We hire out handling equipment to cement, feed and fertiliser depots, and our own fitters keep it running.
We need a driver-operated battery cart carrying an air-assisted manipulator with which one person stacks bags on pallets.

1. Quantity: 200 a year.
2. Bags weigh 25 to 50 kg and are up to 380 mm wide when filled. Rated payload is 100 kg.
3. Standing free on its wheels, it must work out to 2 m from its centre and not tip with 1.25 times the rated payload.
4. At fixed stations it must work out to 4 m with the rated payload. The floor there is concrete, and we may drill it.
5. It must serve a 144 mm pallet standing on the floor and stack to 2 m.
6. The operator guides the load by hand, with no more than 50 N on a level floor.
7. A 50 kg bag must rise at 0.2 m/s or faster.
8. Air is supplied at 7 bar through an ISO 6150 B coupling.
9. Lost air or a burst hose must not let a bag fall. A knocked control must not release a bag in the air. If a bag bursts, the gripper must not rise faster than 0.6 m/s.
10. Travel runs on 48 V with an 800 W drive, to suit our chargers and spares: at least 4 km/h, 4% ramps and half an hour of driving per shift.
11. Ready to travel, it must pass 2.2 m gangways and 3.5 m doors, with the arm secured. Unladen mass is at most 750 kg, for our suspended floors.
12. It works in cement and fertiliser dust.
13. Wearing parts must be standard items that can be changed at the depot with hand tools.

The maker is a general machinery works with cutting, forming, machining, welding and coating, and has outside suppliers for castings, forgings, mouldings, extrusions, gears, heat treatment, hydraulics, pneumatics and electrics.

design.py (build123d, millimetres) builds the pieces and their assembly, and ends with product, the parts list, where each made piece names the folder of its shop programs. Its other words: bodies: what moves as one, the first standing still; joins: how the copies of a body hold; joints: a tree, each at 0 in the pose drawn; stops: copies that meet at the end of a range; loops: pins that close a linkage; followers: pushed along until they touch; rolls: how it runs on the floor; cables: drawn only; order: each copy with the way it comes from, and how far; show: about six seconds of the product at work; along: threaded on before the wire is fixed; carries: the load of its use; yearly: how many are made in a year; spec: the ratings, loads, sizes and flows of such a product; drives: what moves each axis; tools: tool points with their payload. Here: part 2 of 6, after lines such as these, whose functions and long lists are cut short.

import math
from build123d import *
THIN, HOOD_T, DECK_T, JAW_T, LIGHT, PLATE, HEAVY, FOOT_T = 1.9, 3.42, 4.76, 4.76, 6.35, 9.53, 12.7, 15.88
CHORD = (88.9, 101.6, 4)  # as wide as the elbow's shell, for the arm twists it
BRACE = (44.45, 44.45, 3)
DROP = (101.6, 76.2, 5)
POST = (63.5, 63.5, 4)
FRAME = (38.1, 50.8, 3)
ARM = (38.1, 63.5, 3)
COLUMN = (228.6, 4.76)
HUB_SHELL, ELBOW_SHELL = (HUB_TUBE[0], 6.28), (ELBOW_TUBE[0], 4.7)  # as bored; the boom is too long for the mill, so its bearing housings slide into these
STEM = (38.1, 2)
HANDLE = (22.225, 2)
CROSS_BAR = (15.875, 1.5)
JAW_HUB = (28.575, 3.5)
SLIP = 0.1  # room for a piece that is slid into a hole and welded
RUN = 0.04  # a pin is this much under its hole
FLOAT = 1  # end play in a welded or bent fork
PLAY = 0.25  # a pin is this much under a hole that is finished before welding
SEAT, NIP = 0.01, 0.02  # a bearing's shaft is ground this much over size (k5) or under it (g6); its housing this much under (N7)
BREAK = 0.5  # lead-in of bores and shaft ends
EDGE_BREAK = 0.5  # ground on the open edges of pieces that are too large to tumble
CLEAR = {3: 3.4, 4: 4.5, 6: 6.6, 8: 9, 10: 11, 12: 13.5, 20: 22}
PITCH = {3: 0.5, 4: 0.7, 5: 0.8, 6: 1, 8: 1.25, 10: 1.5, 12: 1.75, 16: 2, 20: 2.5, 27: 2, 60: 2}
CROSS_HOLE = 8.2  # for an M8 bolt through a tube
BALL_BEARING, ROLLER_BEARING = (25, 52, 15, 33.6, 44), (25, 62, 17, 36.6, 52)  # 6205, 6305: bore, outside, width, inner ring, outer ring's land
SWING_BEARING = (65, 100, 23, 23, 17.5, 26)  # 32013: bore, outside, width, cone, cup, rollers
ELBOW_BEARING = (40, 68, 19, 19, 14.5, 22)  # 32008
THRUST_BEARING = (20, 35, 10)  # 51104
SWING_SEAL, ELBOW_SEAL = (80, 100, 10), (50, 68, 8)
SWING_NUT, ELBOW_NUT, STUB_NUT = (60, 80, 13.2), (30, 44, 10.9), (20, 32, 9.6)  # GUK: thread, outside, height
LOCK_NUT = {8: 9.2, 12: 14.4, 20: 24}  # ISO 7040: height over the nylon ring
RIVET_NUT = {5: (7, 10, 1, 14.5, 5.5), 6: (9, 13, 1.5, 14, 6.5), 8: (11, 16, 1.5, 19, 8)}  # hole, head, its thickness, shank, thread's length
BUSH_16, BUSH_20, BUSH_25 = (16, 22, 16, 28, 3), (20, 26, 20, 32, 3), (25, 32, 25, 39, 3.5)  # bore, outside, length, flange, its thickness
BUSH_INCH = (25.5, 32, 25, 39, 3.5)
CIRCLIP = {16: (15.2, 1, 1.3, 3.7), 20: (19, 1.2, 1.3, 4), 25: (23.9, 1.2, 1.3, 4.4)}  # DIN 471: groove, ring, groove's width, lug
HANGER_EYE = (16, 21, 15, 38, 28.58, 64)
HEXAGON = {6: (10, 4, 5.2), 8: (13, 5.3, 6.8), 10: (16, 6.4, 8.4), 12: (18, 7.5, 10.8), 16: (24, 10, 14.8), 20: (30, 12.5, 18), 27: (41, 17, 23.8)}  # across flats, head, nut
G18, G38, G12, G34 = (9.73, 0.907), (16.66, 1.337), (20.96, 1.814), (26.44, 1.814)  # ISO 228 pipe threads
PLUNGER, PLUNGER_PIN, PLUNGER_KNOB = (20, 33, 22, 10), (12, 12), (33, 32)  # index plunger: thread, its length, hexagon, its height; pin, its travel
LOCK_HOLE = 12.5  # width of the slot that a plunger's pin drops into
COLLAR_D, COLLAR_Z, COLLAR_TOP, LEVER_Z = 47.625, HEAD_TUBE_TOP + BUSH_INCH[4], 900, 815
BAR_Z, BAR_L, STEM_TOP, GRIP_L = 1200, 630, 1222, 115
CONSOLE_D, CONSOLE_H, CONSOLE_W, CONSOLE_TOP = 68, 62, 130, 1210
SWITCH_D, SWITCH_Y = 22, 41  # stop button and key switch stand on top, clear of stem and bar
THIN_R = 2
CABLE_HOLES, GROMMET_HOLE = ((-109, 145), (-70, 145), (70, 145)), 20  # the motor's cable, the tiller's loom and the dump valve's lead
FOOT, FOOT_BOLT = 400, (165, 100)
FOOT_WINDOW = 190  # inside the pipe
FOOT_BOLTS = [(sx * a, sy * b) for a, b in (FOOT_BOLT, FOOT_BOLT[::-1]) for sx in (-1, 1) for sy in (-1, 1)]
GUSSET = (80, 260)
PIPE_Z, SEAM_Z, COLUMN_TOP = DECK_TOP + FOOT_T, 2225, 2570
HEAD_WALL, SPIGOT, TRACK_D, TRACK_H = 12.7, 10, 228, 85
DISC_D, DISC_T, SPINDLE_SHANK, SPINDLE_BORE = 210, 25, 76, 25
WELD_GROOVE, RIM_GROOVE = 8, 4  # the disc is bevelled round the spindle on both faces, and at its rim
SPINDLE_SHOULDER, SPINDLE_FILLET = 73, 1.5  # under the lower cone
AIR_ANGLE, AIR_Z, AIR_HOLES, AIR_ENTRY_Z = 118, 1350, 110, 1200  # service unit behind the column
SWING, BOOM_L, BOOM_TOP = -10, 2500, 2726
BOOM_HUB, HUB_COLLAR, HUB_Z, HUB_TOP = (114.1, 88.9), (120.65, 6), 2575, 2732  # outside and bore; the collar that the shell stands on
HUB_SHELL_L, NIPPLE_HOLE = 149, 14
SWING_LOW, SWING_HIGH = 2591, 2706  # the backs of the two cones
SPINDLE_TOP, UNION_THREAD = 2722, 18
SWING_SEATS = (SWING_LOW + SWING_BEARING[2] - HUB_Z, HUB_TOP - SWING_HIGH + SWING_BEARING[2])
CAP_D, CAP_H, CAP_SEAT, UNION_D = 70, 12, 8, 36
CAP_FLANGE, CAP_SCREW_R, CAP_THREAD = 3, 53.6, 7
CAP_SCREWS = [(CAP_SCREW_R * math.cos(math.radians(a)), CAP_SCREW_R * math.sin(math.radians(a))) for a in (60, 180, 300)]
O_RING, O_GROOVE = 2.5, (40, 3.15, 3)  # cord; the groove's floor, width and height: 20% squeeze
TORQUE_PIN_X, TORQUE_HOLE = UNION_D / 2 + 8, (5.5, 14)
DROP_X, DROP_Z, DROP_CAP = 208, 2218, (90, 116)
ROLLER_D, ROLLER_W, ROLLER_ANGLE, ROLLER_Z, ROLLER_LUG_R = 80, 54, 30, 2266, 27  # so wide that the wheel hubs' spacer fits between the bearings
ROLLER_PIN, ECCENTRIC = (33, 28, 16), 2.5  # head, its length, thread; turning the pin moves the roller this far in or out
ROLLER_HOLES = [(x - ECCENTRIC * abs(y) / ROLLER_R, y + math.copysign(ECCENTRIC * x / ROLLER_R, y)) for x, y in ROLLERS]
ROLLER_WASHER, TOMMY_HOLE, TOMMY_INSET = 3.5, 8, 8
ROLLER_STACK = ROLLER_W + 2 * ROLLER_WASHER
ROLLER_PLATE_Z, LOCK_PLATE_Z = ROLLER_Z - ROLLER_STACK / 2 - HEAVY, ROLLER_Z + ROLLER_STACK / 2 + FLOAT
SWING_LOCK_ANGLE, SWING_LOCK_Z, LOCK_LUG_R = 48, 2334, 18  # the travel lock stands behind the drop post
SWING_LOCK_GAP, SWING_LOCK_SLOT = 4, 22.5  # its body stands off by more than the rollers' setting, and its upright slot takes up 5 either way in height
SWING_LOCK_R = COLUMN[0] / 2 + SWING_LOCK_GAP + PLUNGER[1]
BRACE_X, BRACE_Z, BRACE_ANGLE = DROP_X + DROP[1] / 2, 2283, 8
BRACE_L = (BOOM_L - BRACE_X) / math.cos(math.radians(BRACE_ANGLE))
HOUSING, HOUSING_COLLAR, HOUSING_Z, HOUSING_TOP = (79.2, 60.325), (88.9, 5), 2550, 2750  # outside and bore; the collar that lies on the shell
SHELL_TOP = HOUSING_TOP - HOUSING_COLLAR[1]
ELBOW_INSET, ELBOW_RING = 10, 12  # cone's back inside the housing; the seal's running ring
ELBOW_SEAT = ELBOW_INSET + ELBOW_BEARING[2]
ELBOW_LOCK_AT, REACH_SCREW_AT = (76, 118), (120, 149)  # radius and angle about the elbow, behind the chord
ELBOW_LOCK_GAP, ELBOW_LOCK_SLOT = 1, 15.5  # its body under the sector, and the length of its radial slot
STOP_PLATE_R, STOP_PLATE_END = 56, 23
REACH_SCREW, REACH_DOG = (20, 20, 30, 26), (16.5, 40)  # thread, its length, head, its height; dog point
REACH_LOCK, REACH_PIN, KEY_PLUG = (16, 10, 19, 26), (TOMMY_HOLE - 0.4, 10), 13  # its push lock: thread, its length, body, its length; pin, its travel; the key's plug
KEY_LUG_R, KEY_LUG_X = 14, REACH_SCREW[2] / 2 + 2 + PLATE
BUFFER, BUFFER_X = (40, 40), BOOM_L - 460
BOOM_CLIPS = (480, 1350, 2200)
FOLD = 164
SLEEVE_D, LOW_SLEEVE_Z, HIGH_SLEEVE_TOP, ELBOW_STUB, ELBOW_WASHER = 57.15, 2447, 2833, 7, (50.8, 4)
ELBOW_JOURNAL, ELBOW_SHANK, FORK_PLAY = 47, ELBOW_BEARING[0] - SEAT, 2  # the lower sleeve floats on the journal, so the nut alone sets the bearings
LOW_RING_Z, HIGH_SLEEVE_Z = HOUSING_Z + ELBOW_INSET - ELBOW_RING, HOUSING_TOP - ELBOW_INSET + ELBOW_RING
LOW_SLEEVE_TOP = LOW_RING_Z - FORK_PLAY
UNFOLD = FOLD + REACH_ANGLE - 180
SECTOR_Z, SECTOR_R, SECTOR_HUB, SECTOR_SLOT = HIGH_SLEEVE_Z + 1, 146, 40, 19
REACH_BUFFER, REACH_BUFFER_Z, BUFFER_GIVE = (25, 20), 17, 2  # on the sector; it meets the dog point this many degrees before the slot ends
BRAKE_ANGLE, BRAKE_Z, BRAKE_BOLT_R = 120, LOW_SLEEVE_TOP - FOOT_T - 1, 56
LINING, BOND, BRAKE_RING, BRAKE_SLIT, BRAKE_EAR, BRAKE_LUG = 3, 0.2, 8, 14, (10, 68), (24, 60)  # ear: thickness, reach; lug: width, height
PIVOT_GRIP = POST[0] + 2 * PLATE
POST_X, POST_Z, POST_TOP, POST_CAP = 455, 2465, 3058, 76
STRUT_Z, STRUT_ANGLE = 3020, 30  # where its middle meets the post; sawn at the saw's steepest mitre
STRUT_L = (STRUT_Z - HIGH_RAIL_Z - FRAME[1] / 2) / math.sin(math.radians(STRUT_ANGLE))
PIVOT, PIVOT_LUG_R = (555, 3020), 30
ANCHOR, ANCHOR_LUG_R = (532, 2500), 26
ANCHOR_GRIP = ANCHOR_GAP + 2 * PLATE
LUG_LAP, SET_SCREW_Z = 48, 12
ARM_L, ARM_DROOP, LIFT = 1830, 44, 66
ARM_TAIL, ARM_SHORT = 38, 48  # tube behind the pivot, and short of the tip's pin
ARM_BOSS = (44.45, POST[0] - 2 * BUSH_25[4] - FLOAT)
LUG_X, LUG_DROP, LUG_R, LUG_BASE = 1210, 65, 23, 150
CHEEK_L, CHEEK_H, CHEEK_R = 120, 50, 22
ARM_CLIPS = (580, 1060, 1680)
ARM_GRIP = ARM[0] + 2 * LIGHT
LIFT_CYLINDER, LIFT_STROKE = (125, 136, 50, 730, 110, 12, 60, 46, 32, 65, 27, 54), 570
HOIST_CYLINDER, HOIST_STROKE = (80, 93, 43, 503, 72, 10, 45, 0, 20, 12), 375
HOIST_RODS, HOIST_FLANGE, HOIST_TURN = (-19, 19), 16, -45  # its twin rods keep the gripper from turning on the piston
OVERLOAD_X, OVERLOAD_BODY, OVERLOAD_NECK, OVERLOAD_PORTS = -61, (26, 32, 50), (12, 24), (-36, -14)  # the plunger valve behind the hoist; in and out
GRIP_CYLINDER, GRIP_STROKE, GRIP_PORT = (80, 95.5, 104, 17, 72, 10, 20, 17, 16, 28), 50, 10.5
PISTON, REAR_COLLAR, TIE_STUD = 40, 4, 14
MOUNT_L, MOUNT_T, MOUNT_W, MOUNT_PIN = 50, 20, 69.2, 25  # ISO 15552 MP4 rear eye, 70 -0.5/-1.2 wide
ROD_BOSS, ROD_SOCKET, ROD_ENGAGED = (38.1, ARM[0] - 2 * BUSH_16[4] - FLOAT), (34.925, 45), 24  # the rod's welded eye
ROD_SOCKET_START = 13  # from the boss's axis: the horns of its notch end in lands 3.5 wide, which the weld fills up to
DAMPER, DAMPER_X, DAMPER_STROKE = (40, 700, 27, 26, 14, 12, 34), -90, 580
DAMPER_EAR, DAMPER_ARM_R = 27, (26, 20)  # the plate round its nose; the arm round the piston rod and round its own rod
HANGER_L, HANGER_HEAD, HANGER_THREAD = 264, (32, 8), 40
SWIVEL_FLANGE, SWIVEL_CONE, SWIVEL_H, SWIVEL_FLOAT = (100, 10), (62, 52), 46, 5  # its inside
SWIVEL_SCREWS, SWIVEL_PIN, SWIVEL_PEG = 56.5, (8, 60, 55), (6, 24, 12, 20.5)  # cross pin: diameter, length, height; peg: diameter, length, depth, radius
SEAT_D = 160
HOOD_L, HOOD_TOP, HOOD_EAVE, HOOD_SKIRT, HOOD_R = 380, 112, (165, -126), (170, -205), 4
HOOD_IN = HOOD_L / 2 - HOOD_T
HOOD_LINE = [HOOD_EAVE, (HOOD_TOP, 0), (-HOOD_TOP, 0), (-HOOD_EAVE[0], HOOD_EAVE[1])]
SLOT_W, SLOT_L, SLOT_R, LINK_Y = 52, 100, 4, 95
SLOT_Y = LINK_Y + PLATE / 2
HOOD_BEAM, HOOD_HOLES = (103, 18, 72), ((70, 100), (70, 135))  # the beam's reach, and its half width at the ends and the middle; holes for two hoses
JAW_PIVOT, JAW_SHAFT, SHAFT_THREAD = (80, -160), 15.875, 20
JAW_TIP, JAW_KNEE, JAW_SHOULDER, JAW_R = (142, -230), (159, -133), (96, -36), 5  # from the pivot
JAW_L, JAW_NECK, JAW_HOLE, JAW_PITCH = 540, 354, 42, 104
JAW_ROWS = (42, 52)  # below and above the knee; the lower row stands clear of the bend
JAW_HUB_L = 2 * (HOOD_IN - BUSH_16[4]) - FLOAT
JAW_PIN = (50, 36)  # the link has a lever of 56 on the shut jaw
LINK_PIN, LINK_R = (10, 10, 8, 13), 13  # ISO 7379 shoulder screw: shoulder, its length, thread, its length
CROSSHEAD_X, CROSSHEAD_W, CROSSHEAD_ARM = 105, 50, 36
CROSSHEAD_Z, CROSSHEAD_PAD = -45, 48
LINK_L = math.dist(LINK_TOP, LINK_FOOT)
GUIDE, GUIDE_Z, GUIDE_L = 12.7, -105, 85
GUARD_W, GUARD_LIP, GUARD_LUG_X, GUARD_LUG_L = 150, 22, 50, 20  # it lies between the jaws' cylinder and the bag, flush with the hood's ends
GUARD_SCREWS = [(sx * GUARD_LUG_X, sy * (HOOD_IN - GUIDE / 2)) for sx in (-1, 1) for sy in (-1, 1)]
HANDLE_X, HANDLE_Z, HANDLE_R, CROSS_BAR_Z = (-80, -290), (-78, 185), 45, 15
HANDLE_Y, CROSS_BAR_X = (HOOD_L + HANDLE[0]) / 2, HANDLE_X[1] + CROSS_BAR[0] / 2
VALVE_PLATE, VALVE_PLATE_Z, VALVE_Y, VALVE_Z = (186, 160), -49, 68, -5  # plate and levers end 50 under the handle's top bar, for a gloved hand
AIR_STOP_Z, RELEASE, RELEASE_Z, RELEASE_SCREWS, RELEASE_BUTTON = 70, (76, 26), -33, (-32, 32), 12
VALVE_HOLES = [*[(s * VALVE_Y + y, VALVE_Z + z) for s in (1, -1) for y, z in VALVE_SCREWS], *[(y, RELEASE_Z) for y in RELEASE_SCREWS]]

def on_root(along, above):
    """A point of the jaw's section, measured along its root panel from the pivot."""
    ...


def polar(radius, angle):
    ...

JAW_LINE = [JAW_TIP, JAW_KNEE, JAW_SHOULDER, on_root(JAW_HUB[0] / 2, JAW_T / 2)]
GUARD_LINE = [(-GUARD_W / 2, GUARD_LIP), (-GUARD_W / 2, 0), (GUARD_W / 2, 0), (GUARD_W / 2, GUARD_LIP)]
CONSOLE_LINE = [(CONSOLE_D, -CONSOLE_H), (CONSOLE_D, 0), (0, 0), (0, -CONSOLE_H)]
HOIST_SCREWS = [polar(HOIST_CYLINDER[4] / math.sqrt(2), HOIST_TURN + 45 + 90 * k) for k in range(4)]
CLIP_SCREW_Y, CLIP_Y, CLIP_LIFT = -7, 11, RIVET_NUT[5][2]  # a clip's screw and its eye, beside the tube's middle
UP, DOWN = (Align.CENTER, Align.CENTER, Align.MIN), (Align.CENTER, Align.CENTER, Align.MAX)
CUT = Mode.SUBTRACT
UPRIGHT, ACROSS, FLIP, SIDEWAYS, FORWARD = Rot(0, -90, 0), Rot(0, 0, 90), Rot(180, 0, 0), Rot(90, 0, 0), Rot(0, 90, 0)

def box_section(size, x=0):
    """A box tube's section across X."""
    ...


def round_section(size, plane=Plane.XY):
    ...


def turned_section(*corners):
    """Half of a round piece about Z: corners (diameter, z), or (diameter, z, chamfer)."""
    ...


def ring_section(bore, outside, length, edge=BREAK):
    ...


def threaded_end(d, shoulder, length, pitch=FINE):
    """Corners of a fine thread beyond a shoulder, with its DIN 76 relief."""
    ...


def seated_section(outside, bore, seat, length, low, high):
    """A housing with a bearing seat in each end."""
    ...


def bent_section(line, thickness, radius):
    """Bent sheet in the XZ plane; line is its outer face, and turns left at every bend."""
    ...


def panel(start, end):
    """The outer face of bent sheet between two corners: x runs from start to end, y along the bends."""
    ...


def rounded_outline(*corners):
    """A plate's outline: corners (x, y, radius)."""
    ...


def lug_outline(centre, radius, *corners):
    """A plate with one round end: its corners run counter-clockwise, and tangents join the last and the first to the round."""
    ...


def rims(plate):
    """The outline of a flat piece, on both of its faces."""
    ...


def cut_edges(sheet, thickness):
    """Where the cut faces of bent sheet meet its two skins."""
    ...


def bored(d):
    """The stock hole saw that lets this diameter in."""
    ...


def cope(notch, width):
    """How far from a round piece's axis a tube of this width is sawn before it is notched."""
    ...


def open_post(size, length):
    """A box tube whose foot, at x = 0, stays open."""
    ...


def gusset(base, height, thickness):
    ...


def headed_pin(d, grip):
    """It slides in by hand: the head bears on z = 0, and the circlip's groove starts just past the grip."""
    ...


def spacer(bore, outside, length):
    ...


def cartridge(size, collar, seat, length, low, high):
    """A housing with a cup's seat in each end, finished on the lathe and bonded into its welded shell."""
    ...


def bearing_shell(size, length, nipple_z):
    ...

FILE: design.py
def make_stem_collar():
    with BuildPart() as collar:
        revolve(ring_section(BUSH_INCH[0], COLLAR_D, COLLAR_TOP - COLLAR_Z, 1), Axis.Z)
        with Locations(Pos(0, 0, LEVER_Z - COLLAR_Z) * FORWARD):
            Cylinder(4, COLLAR_D, mode=CUT)  # M8 in the front wall
            Cylinder(CROSS_HOLE / 2, COLLAR_D, align=DOWN, mode=CUT)
    return collar.part


def make_stem():
    with BuildPart() as tube:
        extrude(round_section(STEM), amount=STEM_TOP - COLLAR_TOP)
        with Locations(Pos(0, 0, BAR_Z - COLLAR_TOP) * SIDEWAYS):
            Cylinder(bored(HANDLE[0]) / 2, STEM[0], mode=CUT)
    return tube.part


def make_handlebar():
    with BuildPart() as tube:
        extrude(round_section(HANDLE), amount=BAR_L / 2, both=True)
    return tube.part


def make_console():
    with BuildPart() as console:
        extrude(bent_section(CONSOLE_LINE, THIN, THIN_R), amount=CONSOLE_W / 2, both=True)
        with Locations(*[(CONSOLE_D / 2, s * SWITCH_Y) for s in (-1, 1)]):
            Cylinder(SWITCH_D / 2 + 0.15, THIN, align=DOWN, mode=CUT)  # IEC 60947-5-1, 22 mm
    return console.part


def make_console_end():
    with BuildPart() as plate:
        extrude(rounded_outline(*[(x, z, THIN + THIN_R if z == 0 else 1) for x, z in CONSOLE_LINE]), amount=THIN, dir=(0, 0, 1))
    return plate.part


# ======== Column

def make_foot_plate():
    with BuildPart() as plate:
        with BuildSketch():
            RectangleRounded(FOOT, FOOT, 12)
            Circle(FOOT_WINDOW / 2, mode=CUT)
            with Locations(*FOOT_BOLTS):
                Circle(CLEAR[20] / 2, mode=CUT)
        extrude(amount=FOOT_T)
        chamfer(rims(plate), EDGE_BREAK)
    return plate.part


def make_column_gusset():
    return gusset(*GUSSET, LIGHT)


def make_column_pipe():
    with BuildPart() as pipe:
        extrude(round_section(COLUMN), amount=SEAM_Z - PIPE_Z)
        for z, d in ((AIR_Z - AIR_HOLES / 2, 6), (AIR_Z + AIR_HOLES / 2, 6), (AIR_ENTRY_Z, GROMMET_HOLE)):
            with Locations(Pos(0, 0, z - PIPE_Z) * FORWARD):
                Cylinder(d / 2, COLUMN[0], align=UP, mode=CUT)
    return pipe.part


def make_column_head():
    """A thick tube: the boom's rollers run on its turned lower end."""
    height, bore, spigot = COLUMN_TOP - SEAM_Z, COLUMN[0] - 2 * HEAD_WALL, COLUMN[0] - 2 * COLUMN[1] - 0.4
    with BuildPart() as head:
        revolve(turned_section((bore, -SPIGOT), (spigot, -SPIGOT, 1), (spigot, 0), (TRACK_D, 0, 2), (TRACK_D, TRACK_H), (COLUMN[0], TRACK_H + 1), (COLUMN[0], height, 1),
                               (DISC_D, height, 1), (DISC_D, height - DISC_T), (bore, height - DISC_T)), Axis.Z)
        with BuildSketch(Plane.YZ):
            with Locations((0, SWING_LOCK_Z - SEAM_Z)):
                SlotOverall(SWING_LOCK_SLOT, LOCK_HOLE, rotation=90)  # for the swing's travel lock
        extrude(amount=COLUMN[0], mode=CUT)
    return head.part


def make_head_disc():
    """The spindle is welded into it from both faces, on the bench, before it closes the column."""
    rim, collar, groove = DISC_D - 2 * SLIP, SWING_SEAL[0] + 2 * SLIP, WELD_GROOVE
    with BuildPart() as disc:
        revolve(turned_section((SPINDLE_SHANK, groove), (SPINDLE_SHANK + 2 * groove, 0), (rim, 0, 1), (rim, DISC_T, RIM_GROOVE), (collar + 2 * groove, DISC_T),
                               (collar, DISC_T - groove), (SPINDLE_SHANK, DISC_T - groove)), Axis.Z)
    return disc.part


def make_spindle():
    """z = 0 is the column's top; the air hose rises through it. Both cones slide on by hand, and the nut sets them."""
    seat, thread, shank = SWING_BEARING[0] - SEAT, SWING_NUT[0], SPINDLE_SHANK - SLIP
    low, high, top = SWING_LOW - COLUMN_TOP, SWING_HIGH - COLUMN_TOP - 3.5, SPINDLE_TOP - COLUMN_TOP
    with BuildPart() as spindle:
        revolve(turned_section((SPINDLE_BORE, -DISC_T - 10), (shank, -DISC_T - 10, 1), (shank, -WELD_GROOVE), (SWING_SEAL[0], -WELD_GROOVE), (SWING_SEAL[0], low - 3, 1),
                               (SPINDLE_SHOULDER, low - 3), (SPINDLE_SHOULDER, low), (seat, low), (seat, high, BREAK), *threaded_end(thread, high, top - high, PITCH[thread]),
                               (G34[0], top), (G34[0], top - UNION_THREAD), (SPINDLE_BORE, top - UNION_THREAD)), Axis.Z)
        fillet(spindle.edges().filter_by(GeomType.CIRCLE).filter_by_position(Axis.Z, low - 0.1, low + 0.1).sort_by(SortBy.RADIUS)[0], SPINDLE_FILLET)
    return spindle.part


# ======== Boom

def make_hub_shell():
    return bearing_shell(HUB_SHELL, HUB_SHELL_L, (HUB_TOP - HUB_Z) / 2 - HUB_COLLAR[1])


def make_boom_hub():
    with BuildPart() as hub:
        add(cartridge(BOOM_HUB, HUB_COLLAR, SWING_BEARING[1], HUB_TOP - HUB_Z, *SWING_SEATS))
        with Locations(*[(x, y, HUB_TOP - HUB_Z) for x, y in CAP_SCREWS]):
            Cylinder(1.5, CAP_THREAD, align=DOWN, mode=CUT)  # M3
            Cylinder(1.25, CAP_THREAD + 1.5, align=DOWN, mode=CUT)
    return hub.part


def make_hub_cap():
    """z = 0 is the hub's top."""
    plug, flange, bore, (floor, width, z) = SWING_BEARING[1] - 0.4, BOOM_HUB[0] + 1, UNION_D + 0.6, O_GROOVE
    with BuildPart() as cap:
        revolve(turned_section((bore, -CAP_SEAT), (plug, -CAP_SEAT, 1), (plug, 0), (flange, 0), (flange, CAP_FLANGE, BREAK), (CAP_D, CAP_FLANGE), (CAP_D, CAP_H, 3),
                               (bore, CAP_H, BREAK), (bore, z + width), (floor, z + width), (floor, z), (bore, z)), Axis.Z)
        with Locations(*CAP_SCREWS):
            Cylinder(CLEAR[3] / 2, CAP_FLANGE, align=UP, mode=CUT)
        with Locations((TORQUE_PIN_X, 0, CAP_H)):
            Cylinder(TORQUE_HOLE[0] / 2, TORQUE_HOLE[1], align=DOWN, mode=CUT)  # takes the rotary union along
            with Locations((0, 0, -TORQUE_HOLE[1])):
                Cone(0, TORQUE_HOLE[0] / 2, 0.3 * TORQUE_HOLE[0], align=DOWN, mode=CUT)
    return cap.part


def chord_ends():
    """At the elbow only its top and bottom are notched: its sides butt on the shell, and leave a groove for the weld."""
    return cope(HUB_SHELL[0], CHORD[0]), BOOM_L - cope(ELBOW_SHELL[0], CHORD[0] - 2 * CHORD[2])


def make_boom_chord():
    start, end = chord_ends()
    with BuildPart() as tube:
        extrude(box_section(CHORD, start), amount=end - start)
        Cylinder((bored(HUB_SHELL[0] + SLIP) - SLIP) / 2, CHORD[1], mode=CUT)
        with Locations((BOOM_L, 0)):
            Cylinder(ELBOW_SHELL[0] / 2, CHORD[1], mode=CUT)
        with Locations(Pos(BUFFER_X, 0, 0) * SIDEWAYS):
            Cylinder(RIVET_NUT[8][0] / 2, CHORD[0], mode=CUT)
        with Locations(*[(x, CLIP_SCREW_Y, CHORD[1] / 2) for x in BOOM_CLIPS]):
            Cylinder(RIVET_NUT[5][0] / 2, CHORD[2], align=DOWN, mode=CUT)
    return tube.part


def make_boom_brace():
    with BuildPart() as tube:
        extrude(box_section(BRACE, -10), amount=BRACE_L - 18)
        split(bisect_by=Plane.YZ.rotated((0, BRACE_ANGLE, 0)))
        with Locations(Pos(BRACE_L, 0, 0) * Rot(0, BRACE_ANGLE, 0)):
            Cylinder(ELBOW_SHELL[0] / 2, 2 * BRACE[1], mode=CUT)
    return tube.part


def make_drop_post():
    return open_post(DROP, BOOM_TOP - CHORD[1] - LIGHT - DROP_Z)


def make_drop_cap():
    with BuildPart() as plate:
        with BuildSketch():
            RectangleRounded(*DROP_CAP, 12)
        extrude(amount=LIGHT)
    return plate.part


def roller_fork(pin, ear=False):
    """Forks round the drop post; the origin is the column's axis."""
    (x, y), back, fork = ROLLER_HOLES[1], DROP_X + DROP[1] / 2 - 12, DROP[0] / 2 + 2 * SLIP
    with BuildPart() as plate:
        with BuildSketch():
            add(lug_outline((x, y), ROLLER_LUG_R, (x - 13, 0), (back, 0), (back, fork + 14)))
            mirror(about=Plane.XZ)
            if ear:
                with Locations(Rot(0, 0, SWING_LOCK_ANGLE) * Pos(SWING_LOCK_R - HEAVY, -12)):
                    RectangleRounded(42, 74, 8)
            Circle(COLUMN[0] / 2 + 8, mode=CUT)
            with Locations((DROP_X, 0)):
                RectangleRounded(DROP[1], 2 * fork, 2 * DROP[2], mode=CUT)
            with Locations(*ROLLER_HOLES):
                Circle((pin + PLAY) / 2, mode=CUT)
        extrude(amount=HEAVY)
    return plate.part


def make_roller_plate():
    return roller_fork(ROLLER_PIN[2])


def make_lock_plate():
    """The upper plate of the rollers; its ear carries the swing's travel lock."""
    return roller_fork(ROLLER_PIN[0], ear=True)


def make_lock_lug():
    foot = SWING_LOCK_Z - LOCK_PLATE_Z - HEAVY
    with BuildPart() as lug:
        with BuildSketch():
            add(lug_outline((0, 0), LOCK_LUG_R, (foot, -LOCK_LUG_R), (foot, LOCK_LUG_R)))
            Circle(PLUNGER[0] / 2, mode=CUT)  # M20 x 1.5
        extrude(amount=HEAVY)
    return lug.part


def roller_pin_blank():
    """z = 0 bears on the upper washer, and the nut clamps the inner rings to the lower plate; the roller's seat is still to be turned."""
    (head, length, thread), seat = ROLLER_PIN, BALL_BEARING[0] + 2 * ECCENTRIC + BREAK
    step, end = ROLLER_STACK - FLOAT, ROLLER_STACK + HEAVY - 3.5
    with BuildPart() as pin:
        revolve(turned_section((0, -length), (head, -length, 1), (head, 0, BREAK), (seat, 0), (seat, step), (thread, step), (thread, end),
                               *threaded_end(thread, end, 22), (0, end + 22)), Axis.Z)
    return pin.part


def make_roller_pin():
    """A bar through its head turns it until the roller touches the track."""
    (head, length, _), seat, step = ROLLER_PIN, BALL_BEARING[0] - RUN, ROLLER_STACK - FLOAT
    with BuildPart() as pin:
        add(roller_pin_blank())
        revolve(turned_section((seat, 0), (2 * head, 0), (2 * head, step), (seat - 2 * BREAK, step), (seat, step - BREAK)).moved(Pos(ECCENTRIC, 0)), Axis((ECCENTRIC, 0, 0), (0, 0, 1)), mode=CUT)
        with Locations(Pos(0, 0, TOMMY_INSET - length) * FORWARD):
            Cylinder(TOMMY_HOLE / 2, head, mode=CUT)
    return pin.part


def make_roller():
    with BuildPart() as roller:
        revolve(seated_section(ROLLER_D, ROLLER_BEARING[1] - 8, ROLLER_BEARING[1], ROLLER_W, ROLLER_BEARING[2], ROLLER_BEARING[2]), Axis.Z)
    return roller.part


def make_roller_washer():
    return spacer(BALL_BEARING[0], 31.75, ROLLER_WASHER)


def make_elbow_shell():
    return bearing_shell(ELBOW_SHELL, SHELL_TOP - HOUSING_Z, (HOUSING_TOP - HOUSING_Z) / 2)


def make_elbow_housing():
    return cartridge(HOUSING, HOUSING_COLLAR, ELBOW_BEARING[1], HOUSING_TOP - HOUSING_Z, ELBOW_SEAT, ELBOW_SEAT)


def make_stop_plate():
    """Welded round the elbow's shell; it carries the reach screw and the elbow's travel lock."""
    lock, screw, end = polar(*ELBOW_LOCK_AT), polar(*REACH_SCREW_AT), STOP_PLATE_END
    tail = screw[0] - KEY_LUG_X - 6
    with BuildPart() as plate:
        with BuildSketch():
            add(rounded_outline((*polar(STOP_PLATE_R, 45), 0), (lock[0] + end, lock[1] + end, end), (tail, lock[1] + end, 12), (tail, screw[1] - KEY_LUG_R - 3, 6),
                                (*polar(STOP_PLATE_R, 225), 0)))
            Circle(STOP_PLATE_R)
            Circle((ELBOW_SHELL[0] + 2 * SLIP) / 2, mode=CUT)
            with Locations(lock, screw):
                Circle(PLUNGER[0] / 2, mode=CUT)  # M20 x 1.5
        extrude(amount=HEAVY)
    return plate.part


def make_reach_screw():
    """The head bears on z = 0, and the dog point runs in the sector's slot. A bar turns it, and a push lock's pin enters one of the bar's holes."""
    (thread, length, head, height), (dog, nose) = REACH_SCREW, REACH_DOG
    with BuildPart() as screw:
        revolve(turned_section((0, -height), (head, -height, 1), (head, 0), *threaded_end(thread, 0, length), (dog, length), (dog, length + nose, BREAK), (0, length + nose)), Axis.Z)
        with Locations(*[Pos(0, 0, TOMMY_INSET - height) * turn for turn in (FORWARD, SIDEWAYS)]):
            Cylinder(TOMMY_HOLE / 2, head, mode=CUT)
    return screw.part


def make_key_lug():
    """It hangs under the stop plate, and carries the reach screw's push lock. The origin is its tapped hole."""
    foot = REACH_SCREW[3] - TOMMY_INSET
    with BuildPart() as lug:
        with BuildSketch():
            add(lug_outline((0, 0), KEY_LUG_R, (foot, -KEY_LUG_R), (foot, KEY_LUG_R)))
            Circle(REACH_LOCK[0] / 2, mode=CUT)  # M16 x 1.5
        extrude(amount=PLATE)
    return lug.part


def make_brake_collar():
    """Its ears point along +x: one is bolted to the brake lug, and the spring presses the other."""
    bore, (ear, reach) = SLEEVE_D + 2 * (LINING + BOND), BRAKE_EAR
    with BuildPart() as collar:
        with BuildSketch() as outline:
            Circle(bore / 2 + BRAKE_RING)
            RectangleRounded(reach, BRAKE_SLIT + 2 * ear, 2, align=(Align.MIN, Align.CENTER))
            fillet([v for v in outline.vertices() if 0 < v.X < bore / 2 + BRAKE_RING], 4)
            Circle(bore / 2, mode=CUT)
            Rectangle(reach, BRAKE_SLIT, align=(Align.MIN, Align.CENTER), mode=CUT)
        extrude(amount=FOOT_T)
        with Locations(Pos(BRAKE_BOLT_R, 0, FOOT_T / 2) * SIDEWAYS):
            Cylinder(CLEAR[10] / 2, BRAKE_SLIT + 2 * ear, mode=CUT)
    return collar.part


def make_brake_lug():
    """Welded on the elbow's shell; it hangs in the collar's slit. The origin is its tapped hole."""
    (width, height), edge, foot = BRAKE_LUG, ELBOW_SHELL[0] / 2 - BRAKE_BOLT_R, -FOOT_T / 2 - 2
    with BuildPart() as lug:
        with BuildSketch():
            add(rounded_outline((edge, foot, 3), (edge + width, foot, 5), (edge + width, foot + height / 2, 10), (edge + 8, foot + height, 3), (edge, foot + height, 0)))
            Circle(5, mode=CUT)  # M10
        extrude(amount=PLATE)
    return lug.part


def make_seal_ring():
    return spacer(ELBOW_BEARING[0], ELBOW_SEAL[0], ELBOW_RING)


def make_elbow_pin():
    """z = 0 is the lower sleeve's end. The journal's shoulder bears on the lower seal ring, and both cones slide on by hand."""
    shank, shoulder, end = ELBOW_SHANK, LOW_RING_Z - LOW_SLEEVE_Z, HIGH_SLEEVE_TOP - LOW_SLEEVE_Z - 4
    with BuildPart() as pin:
        revolve(turned_section((0, -ELBOW_STUB), (ELBOW_JOURNAL, -ELBOW_STUB, 2), (ELBOW_JOURNAL, shoulder, BREAK), (shank, shoulder), (shank, end, 1),
                               *threaded_end(ELBOW_NUT[0], end, 21), (0, end + 21)), Axis.Z)
    return pin.part


def make_elbow_washer():
    return spacer(ELBOW_NUT[0] + 0.4, *ELBOW_WASHER)


# ======== Head frame

def make_lower_sleeve():
    with BuildPart() as sleeve:
        revolve(ring_section(ELBOW_JOURNAL + PLAY, SLEEVE_D, LOW_SLEEVE_TOP - LOW_SLEEVE_Z), Axis.Z)
        with Locations(Pos(0, 0, SET_SCREW_Z) * SIDEWAYS):
            Cylinder(3, SLEEVE_D, align=UP, mode=CUT)  # M6, keeps the pin from turning
    return sleeve.part


def make_upper_sleeve():
    with BuildPart() as sleeve:
        revolve(ring_section(ELBOW_BEARING[0] + PLAY, SLEEVE_D, HIGH_SLEEVE_TOP - HIGH_SLEEVE_Z), Axis.Z)
    return sleeve.part


def make_sector():
    """Welded round the upper sleeve. Its long slot ends the elbow's travel, and its short one takes the travel lock when the arm is folded."""
    track, screw, lock = REACH_SCREW_AT[0], REACH_SCREW_AT[1] + FOLD, ELBOW_LOCK_AT[1] + FOLD
    end = screw - UNFOLD + math.degrees((SECTOR_SLOT - REACH_DOG[0]) / 2 / track)
    with BuildPart() as sector:
        with BuildSketch() as outline:
            with BuildLine():
                rim = CenterArc((0, 0), SECTOR_R, end - 22, screw + 33 - end)
                Polyline(rim @ 1, (0, 0), polar(SECTOR_HUB - 1, end - 95), rim @ 0)
            make_face()
            fillet([v for v in outline.vertices() if Vector(v).length > track], 8)
            Circle(SECTOR_HUB)
            Circle((SLEEVE_D + 2 * SLIP) / 2, mode=CUT)
            with BuildLine():
                outer, inner = [CenterArc((0, 0), track + s * SECTOR_SLOT / 2, end, screw + 2 - end) for s in (1, -1)]
                TangentArc(outer @ 1, inner @ 1, tangent=outer % 1)
                TangentArc(outer @ 0, inner @ 0, tangent=-(outer % 0))
            make_face(mode=CUT)
            with Locations(polar(ELBOW_LOCK_AT[0], lock)):
                SlotOverall(ELBOW_LOCK_SLOT, LOCK_HOLE, rotation=lock, mode=CUT)
        extrude(amount=PLATE)
    return sector.part


def make_buffer_lug():
    """It stands on the sector, behind the end of the slot. The origin is its tapped hole."""
    with BuildPart() as lug:
        with BuildSketch():
            add(lug_outline((0, 0), REACH_BUFFER[0] / 2 + 1, (-REACH_BUFFER_Z, -REACH_BUFFER_Z), (REACH_BUFFER_Z, -REACH_BUFFER_Z)))
            Circle(4, mode=CUT)  # M8
        extrude(amount=PLATE)
    return lug.part


def make_head_rail():
    start = cope(SLEEVE_D, FRAME[0])
    with BuildPart() as tube:
        extrude(box_section(FRAME, start), amount=POST_X - POST[1] / 2 - start)
        Cylinder(SLEEVE_D / 2, FRAME[1], mode=CUT)
    return tube.part


def make_head_post():
    return open_post(POST, POST_TOP - POST_Z)


def make_post_cap():
    with BuildPart() as plate:
        with BuildSketch():
            RectangleRounded(POST_CAP, POST_CAP, 10)
        extrude(amount=LIGHT)
    return plate.part


def make_head_strut():
    """x = 0 lies on the upper rail, x = STRUT_L on the post."""
    with BuildPart() as tube:
        extrude(box_section(FRAME, -FRAME[1]), amount=STRUT_L + 2 * FRAME[1])
        split(bisect_by=Plane.XY.rotated((0, STRUT_ANGLE, 0)))
        split(bisect_by=Plane((STRUT_L, 0, 0), z_dir=Vector(-1, 0, 0).rotate(Axis.Y, STRUT_ANGLE)))
        with Locations((STRUT_L / 2, CLIP_SCREW_Y, FRAME[1] / 2)):
            Cylinder(RIVET_NUT[5][0] / 2, FRAME[2], align=DOWN, mode=CUT)
    return tube.part


def post_lug(reach, radius, pin):
    back = POST_X + POST[1] / 2 - LUG_LAP - reach
    with BuildPart() as lug:
        with BuildSketch():
            add(lug_outline((0, 0), radius, (back + 6, radius), (back, radius - 6), (back, 6 - radius), (back + 6, -radius)))
            Circle(pin / 2, mode=CUT)
        extrude(amount=PLATE)
    return lug.part


def make_pivot_lug():
    return post_lug(PIVOT[0], PIVOT_LUG_R, BUSH_25[0])


def make_anchor_lug():
    return post_lug(ANCHOR[0], ANCHOR_LUG_R, MOUNT_PIN)


def make_anchor_pad():
    with BuildPart() as pad:
        with BuildSketch():
            RectangleRounded(LUG_LAP, 2 * ANCHOR_LUG_R + 12, 4, align=(Align.MAX, Align.CENTER))
        extrude(amount=HOOD_T)
    return pad.part


def make_pivot_pin():
    return headed_pin(BUSH_25[0], PIVOT_GRIP)


def make_anchor_pin():
    return headed_pin(MOUNT_PIN, ANCHOR_GRIP)


# ======== Lift arm

def make_arm_tube():
    with BuildPart() as tube:
        extrude(box_section(ARM, -ARM_TAIL), amount=ARM_TAIL + ARM_L - ARM_SHORT)
        with Locations(SIDEWAYS):
            Cylinder(bored(ARM_BOSS[0]) / 2, ARM[0], mode=CUT)
        with Locations(*[(x, CLIP_SCREW_Y, ARM[1] / 2) for x in ARM_CLIPS]):
            Cylinder(RIVET_NUT[5][0] / 2, ARM[2], align=DOWN, mode=CUT)
    return tube.part


def make_arm_boss():
    with BuildPart() as boss:
        revolve(ring_section(BUSH_25[1], *ARM_BOSS), Axis.Z)
    return boss.part


def make_arm_lug():
    """Long at its base, so that it stiffens the arm where the cylinder pushes."""
    with BuildPart() as lug:
        with BuildSketch():
            add(lug_outline((0, 0), LUG_R, (LUG_R + 4, LUG_DROP - 36), (LUG_BASE / 2, LUG_DROP - 20), (LUG_BASE / 2, LUG_DROP + 18), (-LUG_BASE / 2, LUG_DROP + 18),
                            (-LUG_BASE / 2, LUG_DROP - 20), (-LUG_R - 4, LUG_DROP - 36)))
            Circle(BUSH_16[0] / 2, mode=CUT)
        extrude(amount=LIGHT)
    return lug.part


def make_tip_cheek():
    with BuildPart() as cheek:
        with BuildSketch():
            add(lug_outline((0, 0), CHEEK_R, (6 - CHEEK_L, CHEEK_H / 2), (-CHEEK_L, CHEEK_H / 2 - 6), (-CHEEK_L, 6 - CHEEK_H / 2), (6 - CHEEK_L, -CHEEK_H / 2)))
            Circle(HANGER_EYE[0] / 2, mode=CUT)
        extrude(amount=LIGHT)
    return cheek.part


def make_rod_boss():
    with BuildPart() as boss:
        revolve(ring_section(BUSH_16[1], *ROD_BOSS), Axis.Z)
    return boss.part


def rod_socket_blank():
    """Screws onto the ISO 15552 rod, M27 x 2; z = 0 is the boss's axis."""
    (outside, reach), thread, start = ROD_SOCKET, LIFT_CYLINDER[10], ROD_SOCKET_START
    with BuildPart() as socket:
        revolve(turned_section((thread, start), (outside, start), (outside, reach, 1), (thread, reach)), Axis.Z)
    return socket.part


def make_rod_socket():
    with BuildPart() as socket:
        add(rod_socket_blank())
        with Locations(FORWARD):
            Cylinder(ROD_BOSS[0] / 2, 2 * ROD_SOCKET[0], mode=CUT)
    return socket.part


def make_damper_plate():
    """It is screwed to the lift cylinder's front cap, ISO 15552, and holds the speed regulator by its nose. The origin is the cylinder's axis."""
    screw, edge = LIFT_CYLINDER[4] / 2, 14
    with BuildPart() as plate:
        with BuildSketch():
            half = [(edge + 6 - screw, screw + edge, 8), (-screw - edge, screw + edge, edge), (DAMPER_X - DAMPER_EAR, DAMPER_EAR / 2, DAMPER_EAR)]
            add(rounded_outline(*half, *[(x, -y, r) for x, y, r in half[::-1]]))
            with Locations(*[(-screw, s * screw) for s in (-1, 1)]):
                Circle(CLEAR[12] / 2, mode=CUT)
            with Locations((DAMPER_X, 0)):
                Circle(DAMPER[2] / 2 + BREAK, mode=CUT)
        extrude(amount=PLATE)
    return plate.part


def make_damper_arm():
    """It is clamped between the rod's nut and its socket, and draws the speed regulator's rod out."""
    big, small = DAMPER_ARM_R
    with BuildPart() as arm:
        with BuildSketch():
            add(lug_outline((DAMPER_X, 0), small, (0, -big), (0, big)))
            Circle(big)
            Circle(LIFT_CYLINDER[10] / 2 + PLAY, mode=CUT)
            with Locations((DAMPER_X, 0)):
                Circle(CLEAR[12] / 2, mode=CUT)
        extrude(amount=FOOT_T)
    return arm.part


def make_arm_pin():
    return headed_pin(HANGER_EYE[0], ARM_GRIP)


def make_tip_spacer():
    return spacer(HANGER_EYE[0], 20.637, (ARM[0] - HANGER_EYE[1] - FLOAT) / 2)

# ======== Hanger and gripper

def make_hanger():
    (head, thick), seat, shank, neck = HANGER_HEAD, THRUST_BEARING[0] + SEAT, THRUST_BEARING[0] - RUN, HANGER_L - HANGER_THREAD - 3.15
    with BuildPart() as rod:
        revolve(turned_section((0, 0), (head, 0, 1), (head, thick), (seat, thick), (seat, thick + 4), (shank, thick + 5), (shank, neck, BREAK),
                               *threaded_end(HANGER_EYE[0], neck, HANGER_L - neck), (0, HANGER_L)), Axis.Z)
        with Locations(Pos(0, 0, SWIVEL_PIN[2] - SWIVEL_FLOAT) * SIDEWAYS):
            Cylinder((SWIVEL_PIN[0] - NIP) / 2, shank, mode=CUT)
    return rod.part


def make_swivel_housing():
    (flange, thick), pilot, seat = SWIVEL_FLANGE, HOIST_CYLINDER[6] + SLIP, THRUST_BEARING[1] + SLIP
    roof = SWIVEL_FLOAT + HANGER_HEAD[1] + THRUST_BEARING[2]
    with BuildPart() as housing:
        revolve(turned_section((pilot, 0, BREAK), (flange, 0, 1), (flange, thick, 1), (SWIVEL_CONE[0], thick), (SWIVEL_CONE[1], SWIVEL_H, BREAK), (BUSH_20[1], SWIVEL_H, BREAK), (BUSH_20[1], roof),
                               (seat, roof), (seat, REAR_COLLAR + 0.5, BREAK), (pilot, REAR_COLLAR + 0.5)), Axis.Z)
        with GridLocations(SWIVEL_SCREWS, SWIVEL_SCREWS, 2, 2):
            Cylinder(CLEAR[8] / 2, thick, align=UP, mode=CUT)
        with Locations((0, -SWIVEL_PEG[3], SWIVEL_H)):
            Cylinder((SWIVEL_PEG[0] - NIP) / 2, SWIVEL_PEG[2] + 2, align=DOWN, mode=CUT)
            with Locations((0, 0, -SWIVEL_PEG[2] - 2)):
                Cone(0, (SWIVEL_PEG[0] - NIP) / 2, 0.3 * SWIVEL_PEG[0], align=DOWN, mode=CUT)
    return housing.part


def ear_plate(screws, screw, edge):
    """A plate under two screws of a square, with an ear out to the overload valve."""
    half = [(edge - screws / 2, screws / 2 + edge, 4), (-screws / 2 - edge, screws / 2 + edge, edge), (OVERLOAD_X - 14, 12, 8)]
    with BuildSketch() as outline:
        add(rounded_outline(*half, *[(x, -y, r) for x, y, r in half[::-1]]))
        with Locations(*[(-screws / 2, s * screws / 2) for s in (-1, 1)]):
            Circle(CLEAR[screw] / 2, mode=CUT)
    return outline.sketch


def make_overload_plate():
    """On the hoist's front cap, ISO 15552."""
    with BuildPart() as plate:
        with BuildSketch():
            add(ear_plate(*HOIST_CYLINDER[4:6], 10.5))
            with Locations((HOIST_RODS[0], 0)):
                Circle(HOIST_CYLINDER[8] / 2 + 2, mode=CUT)
            with Locations((OVERLOAD_X, 0)):
                Circle(OVERLOAD_NECK[0] / 2 + PLAY, mode=CUT)
        extrude(amount=DECK_T)
    return plate.part


def make_striker():
    """On the swivel's flange."""
    with BuildPart() as plate:
        with BuildSketch():
            add(ear_plate(SWIVEL_SCREWS, 8, 9))
            Circle(SWIVEL_CONE[0] / 2 + 1, mode=CUT)
        extrude(amount=HOOD_T)
    return plate.part


def make_hood(broken=True):
    with BuildPart() as hood:
        extrude(bent_section(HOOD_LINE, HOOD_T, HOOD_R), amount=HOOD_IN, both=True)
        for side, flank in ((-1, HOOD_LINE[:2]), (1, HOOD_LINE[:1:-1])):
            with BuildSketch(panel(*flank)):
                with Locations((0, side * SLOT_Y)):
                    RectangleRounded(2 * SLOT_L, SLOT_W, SLOT_R)
        extrude(amount=HOOD_T, both=True, mode=CUT)
        if broken:
            chamfer(cut_edges(hood, HOOD_T).filter_by_position(Axis.Y, 1 - HOOD_IN, HOOD_IN - 1), EDGE_BREAK)  # eaves and slots; its ends are welded
        with Locations((0, 0), *HOOD_HOLES):
            Cylinder(GROMMET_HOLE / 2, HOOD_T, align=DOWN, mode=CUT)  # the piston rod's end, and the hoses
        with Locations(*HOIST_SCREWS):
            Cylinder(CLEAR[10] / 2, HOOD_T, align=DOWN, mode=CUT)
    return hood.part


def make_hood_end():
    bend = HOOD_R + HOOD_T
    with BuildPart() as plate:
        with BuildSketch():
            add(rounded_outline((*HOOD_SKIRT, 10), (*HOOD_EAVE, 0), (HOOD_TOP, 0, bend), (-HOOD_TOP, 0, bend), (-HOOD_EAVE[0], HOOD_EAVE[1], 0), (-HOOD_SKIRT[0], HOOD_SKIRT[1], 10)))
            with Locations(*[(s * JAW_PIVOT[0], JAW_PIVOT[1]) for s in (-1, 1)]):
                Circle(4.2, mode=CUT)
        extrude(amount=HOOD_T)
        chamfer(rims(plate), EDGE_BREAK)
    return plate.part


def make_cylinder_seat():
    with BuildPart() as plate:
        with BuildSketch():
            Circle(SEAT_D / 2)
            Circle(HOIST_CYLINDER[6] / 2 + 0.2, mode=CUT)  # ISO 15552, 80 bore
            with Locations(*HOIST_SCREWS):
                Circle(CLEAR[10] / 2, mode=CUT)
        extrude(amount=LIGHT)
    return plate.part


def make_hood_beam():
    """It takes the push of the jaws' piston rod and the pull of the hoist out to the hood's bends."""
    reach, end, middle = HOOD_BEAM
    half = [(reach, -end, 6), (reach, end, 6), (0, middle, 20)]
    with BuildPart() as beam:
        with BuildSketch():
            add(rounded_outline(*half, *[(-x, -y, r) for x, y, r in half]))
            Circle(GRIP_CYLINDER[8] / 2, mode=CUT)  # M16 x 1.5
            with Locations(*HOIST_SCREWS):
                Circle(CLEAR[10] / 2, mode=CUT)
        extrude(amount=HEAVY)
    return beam.part


def make_guide_bar():
    with BuildPart() as bar:
        Box(GUIDE, GUIDE, GUIDE_L, align=UP)
    return bar.part


def make_guard():
    """The bag is squeezed against its smooth underside."""
    with BuildPart() as guard:
        extrude(bent_section(GUARD_LINE, THIN, THIN_R), amount=HOOD_IN - BREAK, both=True)
        with Locations(*GUARD_SCREWS):
            Cylinder(CLEAR[6] / 2, THIN, align=UP, mode=CUT)
    return guard.part


def make_guard_lug():
    with BuildPart() as lug:
        Box(GUIDE, GUIDE, GUARD_LUG_L, align=UP)
        Cylinder(3, GUARD_LUG_L, align=UP, mode=CUT)  # M6
    return lug.part


def make_crosshead():
    """The jaws' cylinder hangs under it, and pushes itself down from the hood's beam."""
    w, pad, end, reach = CROSSHEAD_W / 2, CROSSHEAD_PAD, HOOD_IN - 3, CROSSHEAD_X + 12
    half = [(15, -end, 3), (w, -LINK_Y, 6), (reach, -LINK_Y, 3), (reach, CROSSHEAD_ARM - LINK_Y - 8, 6), (pad, CROSSHEAD_ARM - LINK_Y + 8, 12), (pad, pad, 10), (w, pad + 12, 12),
            (w, LINK_Y, 0), (15, end, 3)]
    with BuildPart() as head:
        with BuildSketch():
            add(rounded_outline(*half, *[(-x, -y, r) for x, y, r in half]))
            with GridLocations(0, 2 * HOOD_IN, 1, 2):
                Rectangle(GUIDE + FLOAT, 2 * (GUIDE + FLOAT), mode=CUT)  # greased forks that ride on the guide bars
            Circle(GRIP_CYLINDER[6] / 2 + 3, mode=CUT)
            with GridLocations(GRIP_CYLINDER[4], GRIP_CYLINDER[4], 2, 2):
                Circle(CLEAR[10] / 2, mode=CUT)  # ISO 21287, 80 bore
        extrude(amount=FOOT_T)
        with Locations(*[Rot(0, 0, a) * Pos(CROSSHEAD_X, -LINK_Y, FOOT_T / 2) * SIDEWAYS for a in (0, 180)]):
            Cylinder(LINK_PIN[2] / 2, CROSSHEAD_ARM, align=DOWN, mode=CUT)
    return head.part


def make_jaw_link():
    with BuildPart() as link:
        with BuildSketch():
            with Locations((LINK_L / 2, 0)):
                SlotCenterToCenter(LINK_L, 2 * LINK_R)
                with GridLocations(LINK_L, 0, 2, 1):
                    Circle((LINK_PIN[0] + SLIP) / 2, mode=CUT)
        extrude(amount=PLATE)
    return link.part


def make_jaw():
    flank = math.dist(JAW_KNEE, JAW_SHOULDER)
    with BuildPart() as jaw:
        extrude(bent_section(JAW_LINE, JAW_T, JAW_R), amount=JAW_L / 2, both=True)
        with BuildSketch(panel(JAW_KNEE, JAW_SHOULDER)):
            for s in (-1, 1):  # it narrows to pass between the hood's ends
                Polygon(*[(x, s * y / 2) for x, y in ((8, JAW_L), (flank - 8, JAW_NECK), (3 * flank, JAW_NECK), (3 * flank, JAW_L))][::s], align=None)
        extrude(amount=flank, both=True, mode=CUT)
        with BuildSketch(panel(JAW_KNEE, JAW_TIP)):
            with Locations((JAW_ROWS[0], 0)):
                with GridLocations(0, JAW_PITCH, 1, 5):
                    Circle(JAW_HOLE / 2)
        with BuildSketch(panel(JAW_KNEE, JAW_SHOULDER)):
            with Locations((JAW_ROWS[1], 0)):
                with GridLocations(0, JAW_PITCH, 1, 4):
                    Circle(JAW_HOLE / 2)
        extrude(amount=JAW_T, both=True, mode=CUT)
        fillet([e for e in jaw.edges() if abs(e.length - JAW_T) < 0.01 and e.center().Z < JAW_TIP[1] + JAW_T], 10)  # spares the bag
    return jaw.part


def make_jaw_hub():
    with BuildPart() as tube:
        extrude(round_section(JAW_HUB), amount=JAW_HUB_L)
        with Locations(Location(), Pos(0, 0, JAW_HUB_L) * FLIP):
            Cylinder(BUSH_16[1] / 2, BUSH_16[2], align=UP, mode=CUT)
    return tube.part


def make_jaw_lug():
    with BuildPart() as lug:
        with BuildSketch():
            add(lug_outline(JAW_PIN, LINK_R, on_root(22, JAW_T / 2 + 8), on_root(22, JAW_T / 2), on_root(97, JAW_T / 2), on_root(97, JAW_T / 2 + 8)))
            with Locations(JAW_PIN):
                Circle(LINK_PIN[2] / 2, mode=CUT)
        extrude(amount=PLATE)
    return lug.part


def make_jaw_shaft():
    with BuildPart() as shaft:
        Cylinder(JAW_SHAFT / 2, 2 * HOOD_IN, align=UP)
        with Locations(Location(), Pos(0, 0, 2 * HOOD_IN) * FLIP):
            Cylinder(4, SHAFT_THREAD, align=UP, mode=CUT)  # M8
            Cylinder(3.4, SHAFT_THREAD + 5, align=UP, mode=CUT)
    return shaft.part


def make_handle():
    (near, far), (low, high) = HANDLE_X, HANDLE_Z
    side = [(near, low), (far, low), (far, high)]
    with BuildPart() as handle:
        with BuildLine() as path:
            FilletPolyline(*[(x, -HANDLE_Y, z) for x, z in side], *[(x, HANDLE_Y, z) for x, z in side[::-1]], radius=HANDLE_R)
        sweep(round_section(HANDLE, Plane((near, -HANDLE_Y, low), z_dir=(-1, 0, 0))), path.line)
    return handle.part


def make_cross_bar():
    with BuildPart() as tube:
        extrude(round_section(CROSS_BAR), amount=HANDLE_Y - 5, both=True)
        with Locations(*[Pos(HANDLE_X[1] - CROSS_BAR_X, 0, s * HANDLE_Y) * SIDEWAYS for s in (-1, 1)]):
            Cylinder(HANDLE[0] / 2, HANDLE[0], mode=CUT)
    return tube.part


def make_valve_plate():
    with BuildPart() as plate:
        with BuildSketch():
            with Locations((0, VALVE_PLATE_Z)):
                RectangleRounded(*VALVE_PLATE, 12, align=(Align.CENTER, Align.MIN))
            with Locations(*VALVE_HOLES):
                Circle(2, mode=CUT)  # M4
            with Locations((0, AIR_STOP_Z)):
                Circle(SWITCH_D / 2 + 0.15, mode=CUT)  # IEC 60947-5-1, 22 mm
            with Locations((0, RELEASE_Z)):
                Circle(RELEASE_BUTTON / 2 + 1, mode=CUT)
        extrude(amount=DECK_T)
    return plate.part


# ======== Bought: fasteners, bearings and seals

def hexagon(across_flats, z=0):
    with BuildSketch(Plane.XY.offset(z)) as outline:
        RegularPolygon(across_flats / 2, 6, major_radius=False)
    return outline.sketch


def hexagon_bolt(d, length):
    flats, head, _ = HEXAGON[d]
    with BuildPart() as bolt:
        extrude(hexagon(flats), amount=head)
        Cylinder(d / 2, length, align=DOWN)
        chamfer(bolt.edges().group_by(Axis.Z)[0], 0.6)
    return bolt.part


def hexagon_nut(d, height):
    with BuildPart() as nut:
        extrude(hexagon(HEXAGON[d][0]), amount=height)
        Cylinder(d / 2, height, align=UP, mode=CUT)
    return nut.part


def round_screw(d, length, head, height, edge, key):
    with BuildPart() as screw:
        Cylinder(head / 2, height, align=UP)
        fillet(screw.edges().group_by(Axis.Z)[-1], edge)
        extrude(hexagon(key, height), amount=-height / 2, mode=CUT)
        Cylinder(d / 2, length, align=DOWN)
        chamfer(screw.edges().group_by(Axis.Z)[0], 0.5)
    return screw.part


def make_set_screw():
    with BuildPart() as screw:
        Cylinder(3, 6, align=DOWN)
        chamfer(screw.edges().group_by(Axis.Z)[0], 1)
        extrude(hexagon(3), amount=-2.5, mode=CUT)
    return screw.part


def washer(bore, outside, thickness):
    with BuildPart() as ring:
        extrude(round_section((outside, (outside - bore) / 2)), amount=thickness)
    return ring.part


def lock_nut(d):
    flats, _, height = HEXAGON[d]
    with BuildPart() as nut:
        extrude(hexagon(flats), amount=height)
        revolve(turned_section((0, height), (0.94 * flats, height), (0.94 * flats, LOCK_NUT[d], 0.07 * flats), (0, LOCK_NUT[d])), Axis.Z)
        Cylinder(d / 2, LOCK_NUT[d], align=UP, mode=CUT)
    return nut.part


def rivet_nut(d):
    """Its head lies on z = 0. The collar that it folds behind the wall is left out."""
    hole, head, thickness, shank, thread = RIVET_NUT[d]
    with BuildPart() as nut:
        revolve(turned_section((d, -shank), (hole, -shank, 0.4), (hole, 0), (head, 0), (head, thickness), (0.8 * hole, thickness), (0.8 * hole, thread - shank), (d, thread - shank)), Axis.Z)
    return nut.part


def make_o_ring():
    with BuildPart() as ring:
        Torus((UNION_D + O_RING) / 2, O_RING / 2)
    return ring.part


def make_link_screw():
    shoulder, length, thread, reach = LINK_PIN
    with BuildPart() as screw:
        revolve(turned_section((0, -reach), (thread, -reach, 0.8), (thread, 0), (shoulder, 0), (shoulder, length), (16, length), (16, length + 7, 0.6), (0, length + 7)), Axis.Z)
        extrude(hexagon(5, length + 7), amount=-4, mode=CUT)
    return screw.part


def slotted_nut(thread, outside, height):
    with BuildPart() as nut:
        revolve(turned_section((thread, 0), (outside, 0, 2.5), (outside, height, 1), (thread, height)), Axis.Z)
        with PolarLocations(outside / 2, 4):
            Box(5, 6, height, align=UP, mode=CUT)
    return nut.part


def circlip(d):
    groove, thickness, _, lug = CIRCLIP[d]
    with BuildPart() as ring:
        with BuildSketch():
            with Locations((0, 0.5)):
                Circle(groove / 2 + 0.55 * lug)
            with Locations((0, -groove / 2 - 0.3 * lug)):
                RectangleRounded(11, 1.3 * lug, 1)
            Circle(groove / 2, mode=CUT)
            Rectangle(3.5, d, align=(Align.CENTER, Align.MAX), mode=CUT)
        extrude(amount=thickness)
    return ring.part


def flanged_bush(bore, outside, length, flange, thickness):
    with BuildPart() as bush:
        revolve(turned_section((bore, thickness - length, 0.4), (outside, thickness - length, 0.4), (outside, 0), (flange, 0), (flange, thickness), (bore, thickness, 0.4)), Axis.Z)
    return bush.part


def ball_bearing_inner(size):
    bore, _, width, inner, _ = size
    return washer(bore, inner, width)


def ball_bearing_outer(size):
    _, outside, width, inner, land = size
    bore = inner + 0.1
    with BuildPart() as ring:
        revolve(turned_section((bore, 0.5), (land, 0.5), (land, 0), (outside, 0, 0.3), (outside, width, 0.3), (land, width), (land, width - 0.5), (bore, width - 0.5)), Axis.Z)
    return ring.part


def raceway(size, z):
    """Diameter of a taper roller bearing's outer raceway; z = 0 is the cup's back."""
    return size[0] + 0.66 * (size[1] - size[0]) + 0.5 * z


def taper_cup(size):
    outside, cup = size[1], size[4]
    with BuildPart() as ring:
        revolve(turned_section((raceway(size, 0) + 0.08, 0), (outside, 0, 1), (outside, cup), (raceway(size, cup) + 0.08, cup)), Axis.Z)
    return ring.part


def taper_cone(size):
    bore, outside, width, cone, _, rollers = size
    roller, low, high = 0.23 * (outside - bore), width - 0.85 * cone, width - 0.2 * cone
    race = [raceway(size, z) - 2.04 * roller for z in (low, high)]
    with BuildPart() as ring:
        revolve(turned_section((bore, width - cone), (race[0] + 2, width - cone), (race[0] + 2, low), (race[0], low), (race[1], high), (race[1] + 4, high), (race[1] + 4, width),
                               (bore, width, SPINDLE_FILLET)), Axis.Z)
        with PolarLocations((raceway(size, (low + high) / 2) - 1.031 * roller) / 2, rollers):
            with Locations(Pos(0, 0, (low + high) / 2) * Rot(0, math.degrees(math.atan(0.25)), 0)):
                Cylinder(roller / 2, high - low)
    return ring.part


def make_thrust_seat():
    """The housing washer: its back lies on z = 0."""
    bore, outside, height = THRUST_BEARING
    with BuildPart() as ring:
        extrude(round_section((outside, (outside - bore - 1) / 2)), amount=3.4)
        with Locations((0, 0, height / 2)):
            Torus((bore + outside) / 4, 2.82, mode=CUT)
    return ring.part


def make_thrust_race():
    bore, outside, height = THRUST_BEARING
    with BuildPart() as ring:
        extrude(round_section((outside - 0.6, (outside - 0.6 - bore) / 2), Plane.XY.offset(height)), amount=-3.4)
        with Locations((0, 0, height / 2)):
            with PolarLocations((bore + outside) / 4, 13):
                Sphere(2.8)
    return ring.part


def lip_seal(shaft, outside, width):
    with BuildPart() as seal:
        revolve(turned_section((shaft + 4, 0), (outside, 0, 0.6), (outside, width), (outside - 4, width), (outside - 4, 2.5), (shaft + 6, 2.5), (shaft + 6, width - 1), (shaft + 3, width - 1),
                               (shaft, 0.7 * width), (shaft, 0.6 * width), (shaft + 4, 2.5)), Axis.Z)
    return seal.part
